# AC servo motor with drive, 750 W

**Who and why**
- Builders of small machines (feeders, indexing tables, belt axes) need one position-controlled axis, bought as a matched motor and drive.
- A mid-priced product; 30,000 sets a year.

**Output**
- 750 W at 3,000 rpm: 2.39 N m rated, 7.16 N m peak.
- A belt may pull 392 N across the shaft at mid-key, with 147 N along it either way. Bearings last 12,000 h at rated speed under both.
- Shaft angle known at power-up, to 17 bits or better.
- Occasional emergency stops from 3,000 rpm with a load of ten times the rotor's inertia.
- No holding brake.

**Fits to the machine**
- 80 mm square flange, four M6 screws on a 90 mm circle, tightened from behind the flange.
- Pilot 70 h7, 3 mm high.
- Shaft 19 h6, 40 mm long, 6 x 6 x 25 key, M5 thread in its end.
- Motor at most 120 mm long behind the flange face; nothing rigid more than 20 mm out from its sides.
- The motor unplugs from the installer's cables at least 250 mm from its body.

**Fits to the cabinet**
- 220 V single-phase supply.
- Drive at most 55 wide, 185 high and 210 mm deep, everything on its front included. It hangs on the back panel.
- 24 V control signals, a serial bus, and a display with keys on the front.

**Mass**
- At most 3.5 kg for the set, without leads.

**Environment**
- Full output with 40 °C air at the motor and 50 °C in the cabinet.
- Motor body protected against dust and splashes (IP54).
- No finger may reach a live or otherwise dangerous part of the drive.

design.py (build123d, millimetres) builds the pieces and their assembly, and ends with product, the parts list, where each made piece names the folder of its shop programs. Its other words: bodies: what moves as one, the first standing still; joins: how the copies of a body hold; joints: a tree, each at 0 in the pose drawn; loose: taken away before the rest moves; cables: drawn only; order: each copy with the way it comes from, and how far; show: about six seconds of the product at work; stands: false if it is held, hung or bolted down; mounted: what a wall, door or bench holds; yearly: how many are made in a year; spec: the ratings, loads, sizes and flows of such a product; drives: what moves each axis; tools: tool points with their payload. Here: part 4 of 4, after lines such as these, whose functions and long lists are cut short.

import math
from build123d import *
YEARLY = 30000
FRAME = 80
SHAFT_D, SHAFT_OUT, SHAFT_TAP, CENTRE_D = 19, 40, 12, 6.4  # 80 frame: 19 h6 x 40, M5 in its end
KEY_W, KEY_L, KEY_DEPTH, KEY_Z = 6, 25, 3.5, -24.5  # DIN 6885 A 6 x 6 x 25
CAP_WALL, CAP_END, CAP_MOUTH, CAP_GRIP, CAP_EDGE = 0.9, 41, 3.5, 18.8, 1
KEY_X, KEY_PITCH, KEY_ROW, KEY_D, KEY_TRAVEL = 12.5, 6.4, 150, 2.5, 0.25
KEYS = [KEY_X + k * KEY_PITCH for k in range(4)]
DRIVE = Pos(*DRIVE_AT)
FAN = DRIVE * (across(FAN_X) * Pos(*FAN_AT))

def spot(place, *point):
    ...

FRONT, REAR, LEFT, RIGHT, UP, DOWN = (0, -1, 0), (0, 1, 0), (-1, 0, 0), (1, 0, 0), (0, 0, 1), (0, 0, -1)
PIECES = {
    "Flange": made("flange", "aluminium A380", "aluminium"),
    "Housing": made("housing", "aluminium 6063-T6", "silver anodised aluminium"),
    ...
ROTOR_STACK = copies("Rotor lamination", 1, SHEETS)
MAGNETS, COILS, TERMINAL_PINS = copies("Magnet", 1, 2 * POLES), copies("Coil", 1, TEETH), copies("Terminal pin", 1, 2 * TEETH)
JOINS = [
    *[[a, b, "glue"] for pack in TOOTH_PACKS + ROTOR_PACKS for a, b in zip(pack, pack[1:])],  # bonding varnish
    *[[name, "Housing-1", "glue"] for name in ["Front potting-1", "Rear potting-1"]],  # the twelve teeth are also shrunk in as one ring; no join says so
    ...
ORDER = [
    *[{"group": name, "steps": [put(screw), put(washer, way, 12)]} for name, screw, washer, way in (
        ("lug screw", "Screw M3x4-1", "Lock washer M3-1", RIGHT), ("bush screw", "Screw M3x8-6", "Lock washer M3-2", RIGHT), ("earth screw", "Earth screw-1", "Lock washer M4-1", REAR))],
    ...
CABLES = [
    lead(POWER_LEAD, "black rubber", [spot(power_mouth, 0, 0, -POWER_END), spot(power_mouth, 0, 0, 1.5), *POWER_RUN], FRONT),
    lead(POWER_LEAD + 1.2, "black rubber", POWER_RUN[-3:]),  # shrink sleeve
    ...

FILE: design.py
product = {
    "name": "AC servo set, 750 W: motor with 80 mm flange and 220 V drive",
    "yearly": YEARLY,
    "pieces": PIECES,
    "bodies": {
        "frame": ["Flange-1"],
        "rotor": ["Shaft-1", "Key-1", "Balance plate-1", "Balance plate-2", *ROTOR_STACK, "Dowel-1", "Dowel-2", *MAGNETS, "Magnet wrap-1",
                  "Front bearing inner ring-1", "Rear bearing inner ring-1", "Encoder hub-1", "Encoder magnet-1"],
        "cap": ["Shaft cap-1"],
        "fan": ["Fan rotor-1"],
        **{f"key {k}": [f"Switch button-{k}"] for k in range(1, 5)},
    },
    "joins": JOINS,
    "joints": [
        {"name": "shaft", "type": "hinge", "on": "frame", "moves": "rotor", "at": [0, 0, FRAME / 2], "axis": list(FRONT)},
        {"name": "cap", "type": "slide", "on": "rotor", "moves": "cap", "at": [0, -CAP_END, FRAME / 2], "axis": list(FRONT), "range": [0, SHAFT_OUT], "loose": True},  # for transport only
        {"name": "fan", "type": "hinge", "on": "frame", "moves": "fan", "at": list(spot(FAN, 0, 0, 0)), "axis": list(RIGHT)},
        *[{"name": f"key {k + 1}", "type": "slide", "on": "frame", "moves": f"key {k + 1}", "at": list(spot(DRIVE, x, 0, KEY_ROW)), "axis": list(REAR), "range": [0, KEY_TRAVEL]} for k, x in enumerate(KEYS)],
    ],
    "drives": [{"joint": "shaft", "by": ["Coil-1", "Magnet-1"], "rated": 2.39, "peak": 7.16, "speed": 18000, "brake": False}],  # 3000 rpm; all twelve coils and twenty magnets drive
    "tools": [{"on": "Shaft-1", "at": [0, KEY_Z, FRAME / 2], "payload_kg": 40}],  # it lifts nothing: this is the 392 N that a belt may pull across the shaft
    "cables": CABLES,
    "order": ORDER,
    "show": [{"move": {"cap": SHAFT_OUT}, "seconds": 0.6}, {"move": {"key 1": KEY_TRAVEL}, "seconds": 0.3}, {"move": {"key 1": 0}, "seconds": 0.3}, {"move": {"shaft": 90}, "seconds": 0.7}, {"move": {"shaft": 180}, "seconds": 0.7},
             {"move": {"shaft": 900, "fan": 1440}, "seconds": 1.6, "steady": True}, {"move": {"shaft": 0}, "seconds": 1.5}, {"move": {"cap": 0}, "seconds": 0.5}],
    "stands": False,  # in use the flange is bolted to a machine, and the drive hangs in a cabinet
    "mounted": ["Flange-1", "Heat sink-1"],
    "spec": {
        "grams": 3100,
        "volts": 220, "watts": 750,
        "mates": [["Flange-1", "PCD 90"]],
        "loads": [{"on": "Shaft-1", "newtons": 392, "way": list(DOWN), "at": [0, KEY_Z, FRAME / 2]}, {"joint": "shaft", "newton_metres": 7.16}],
    },
}
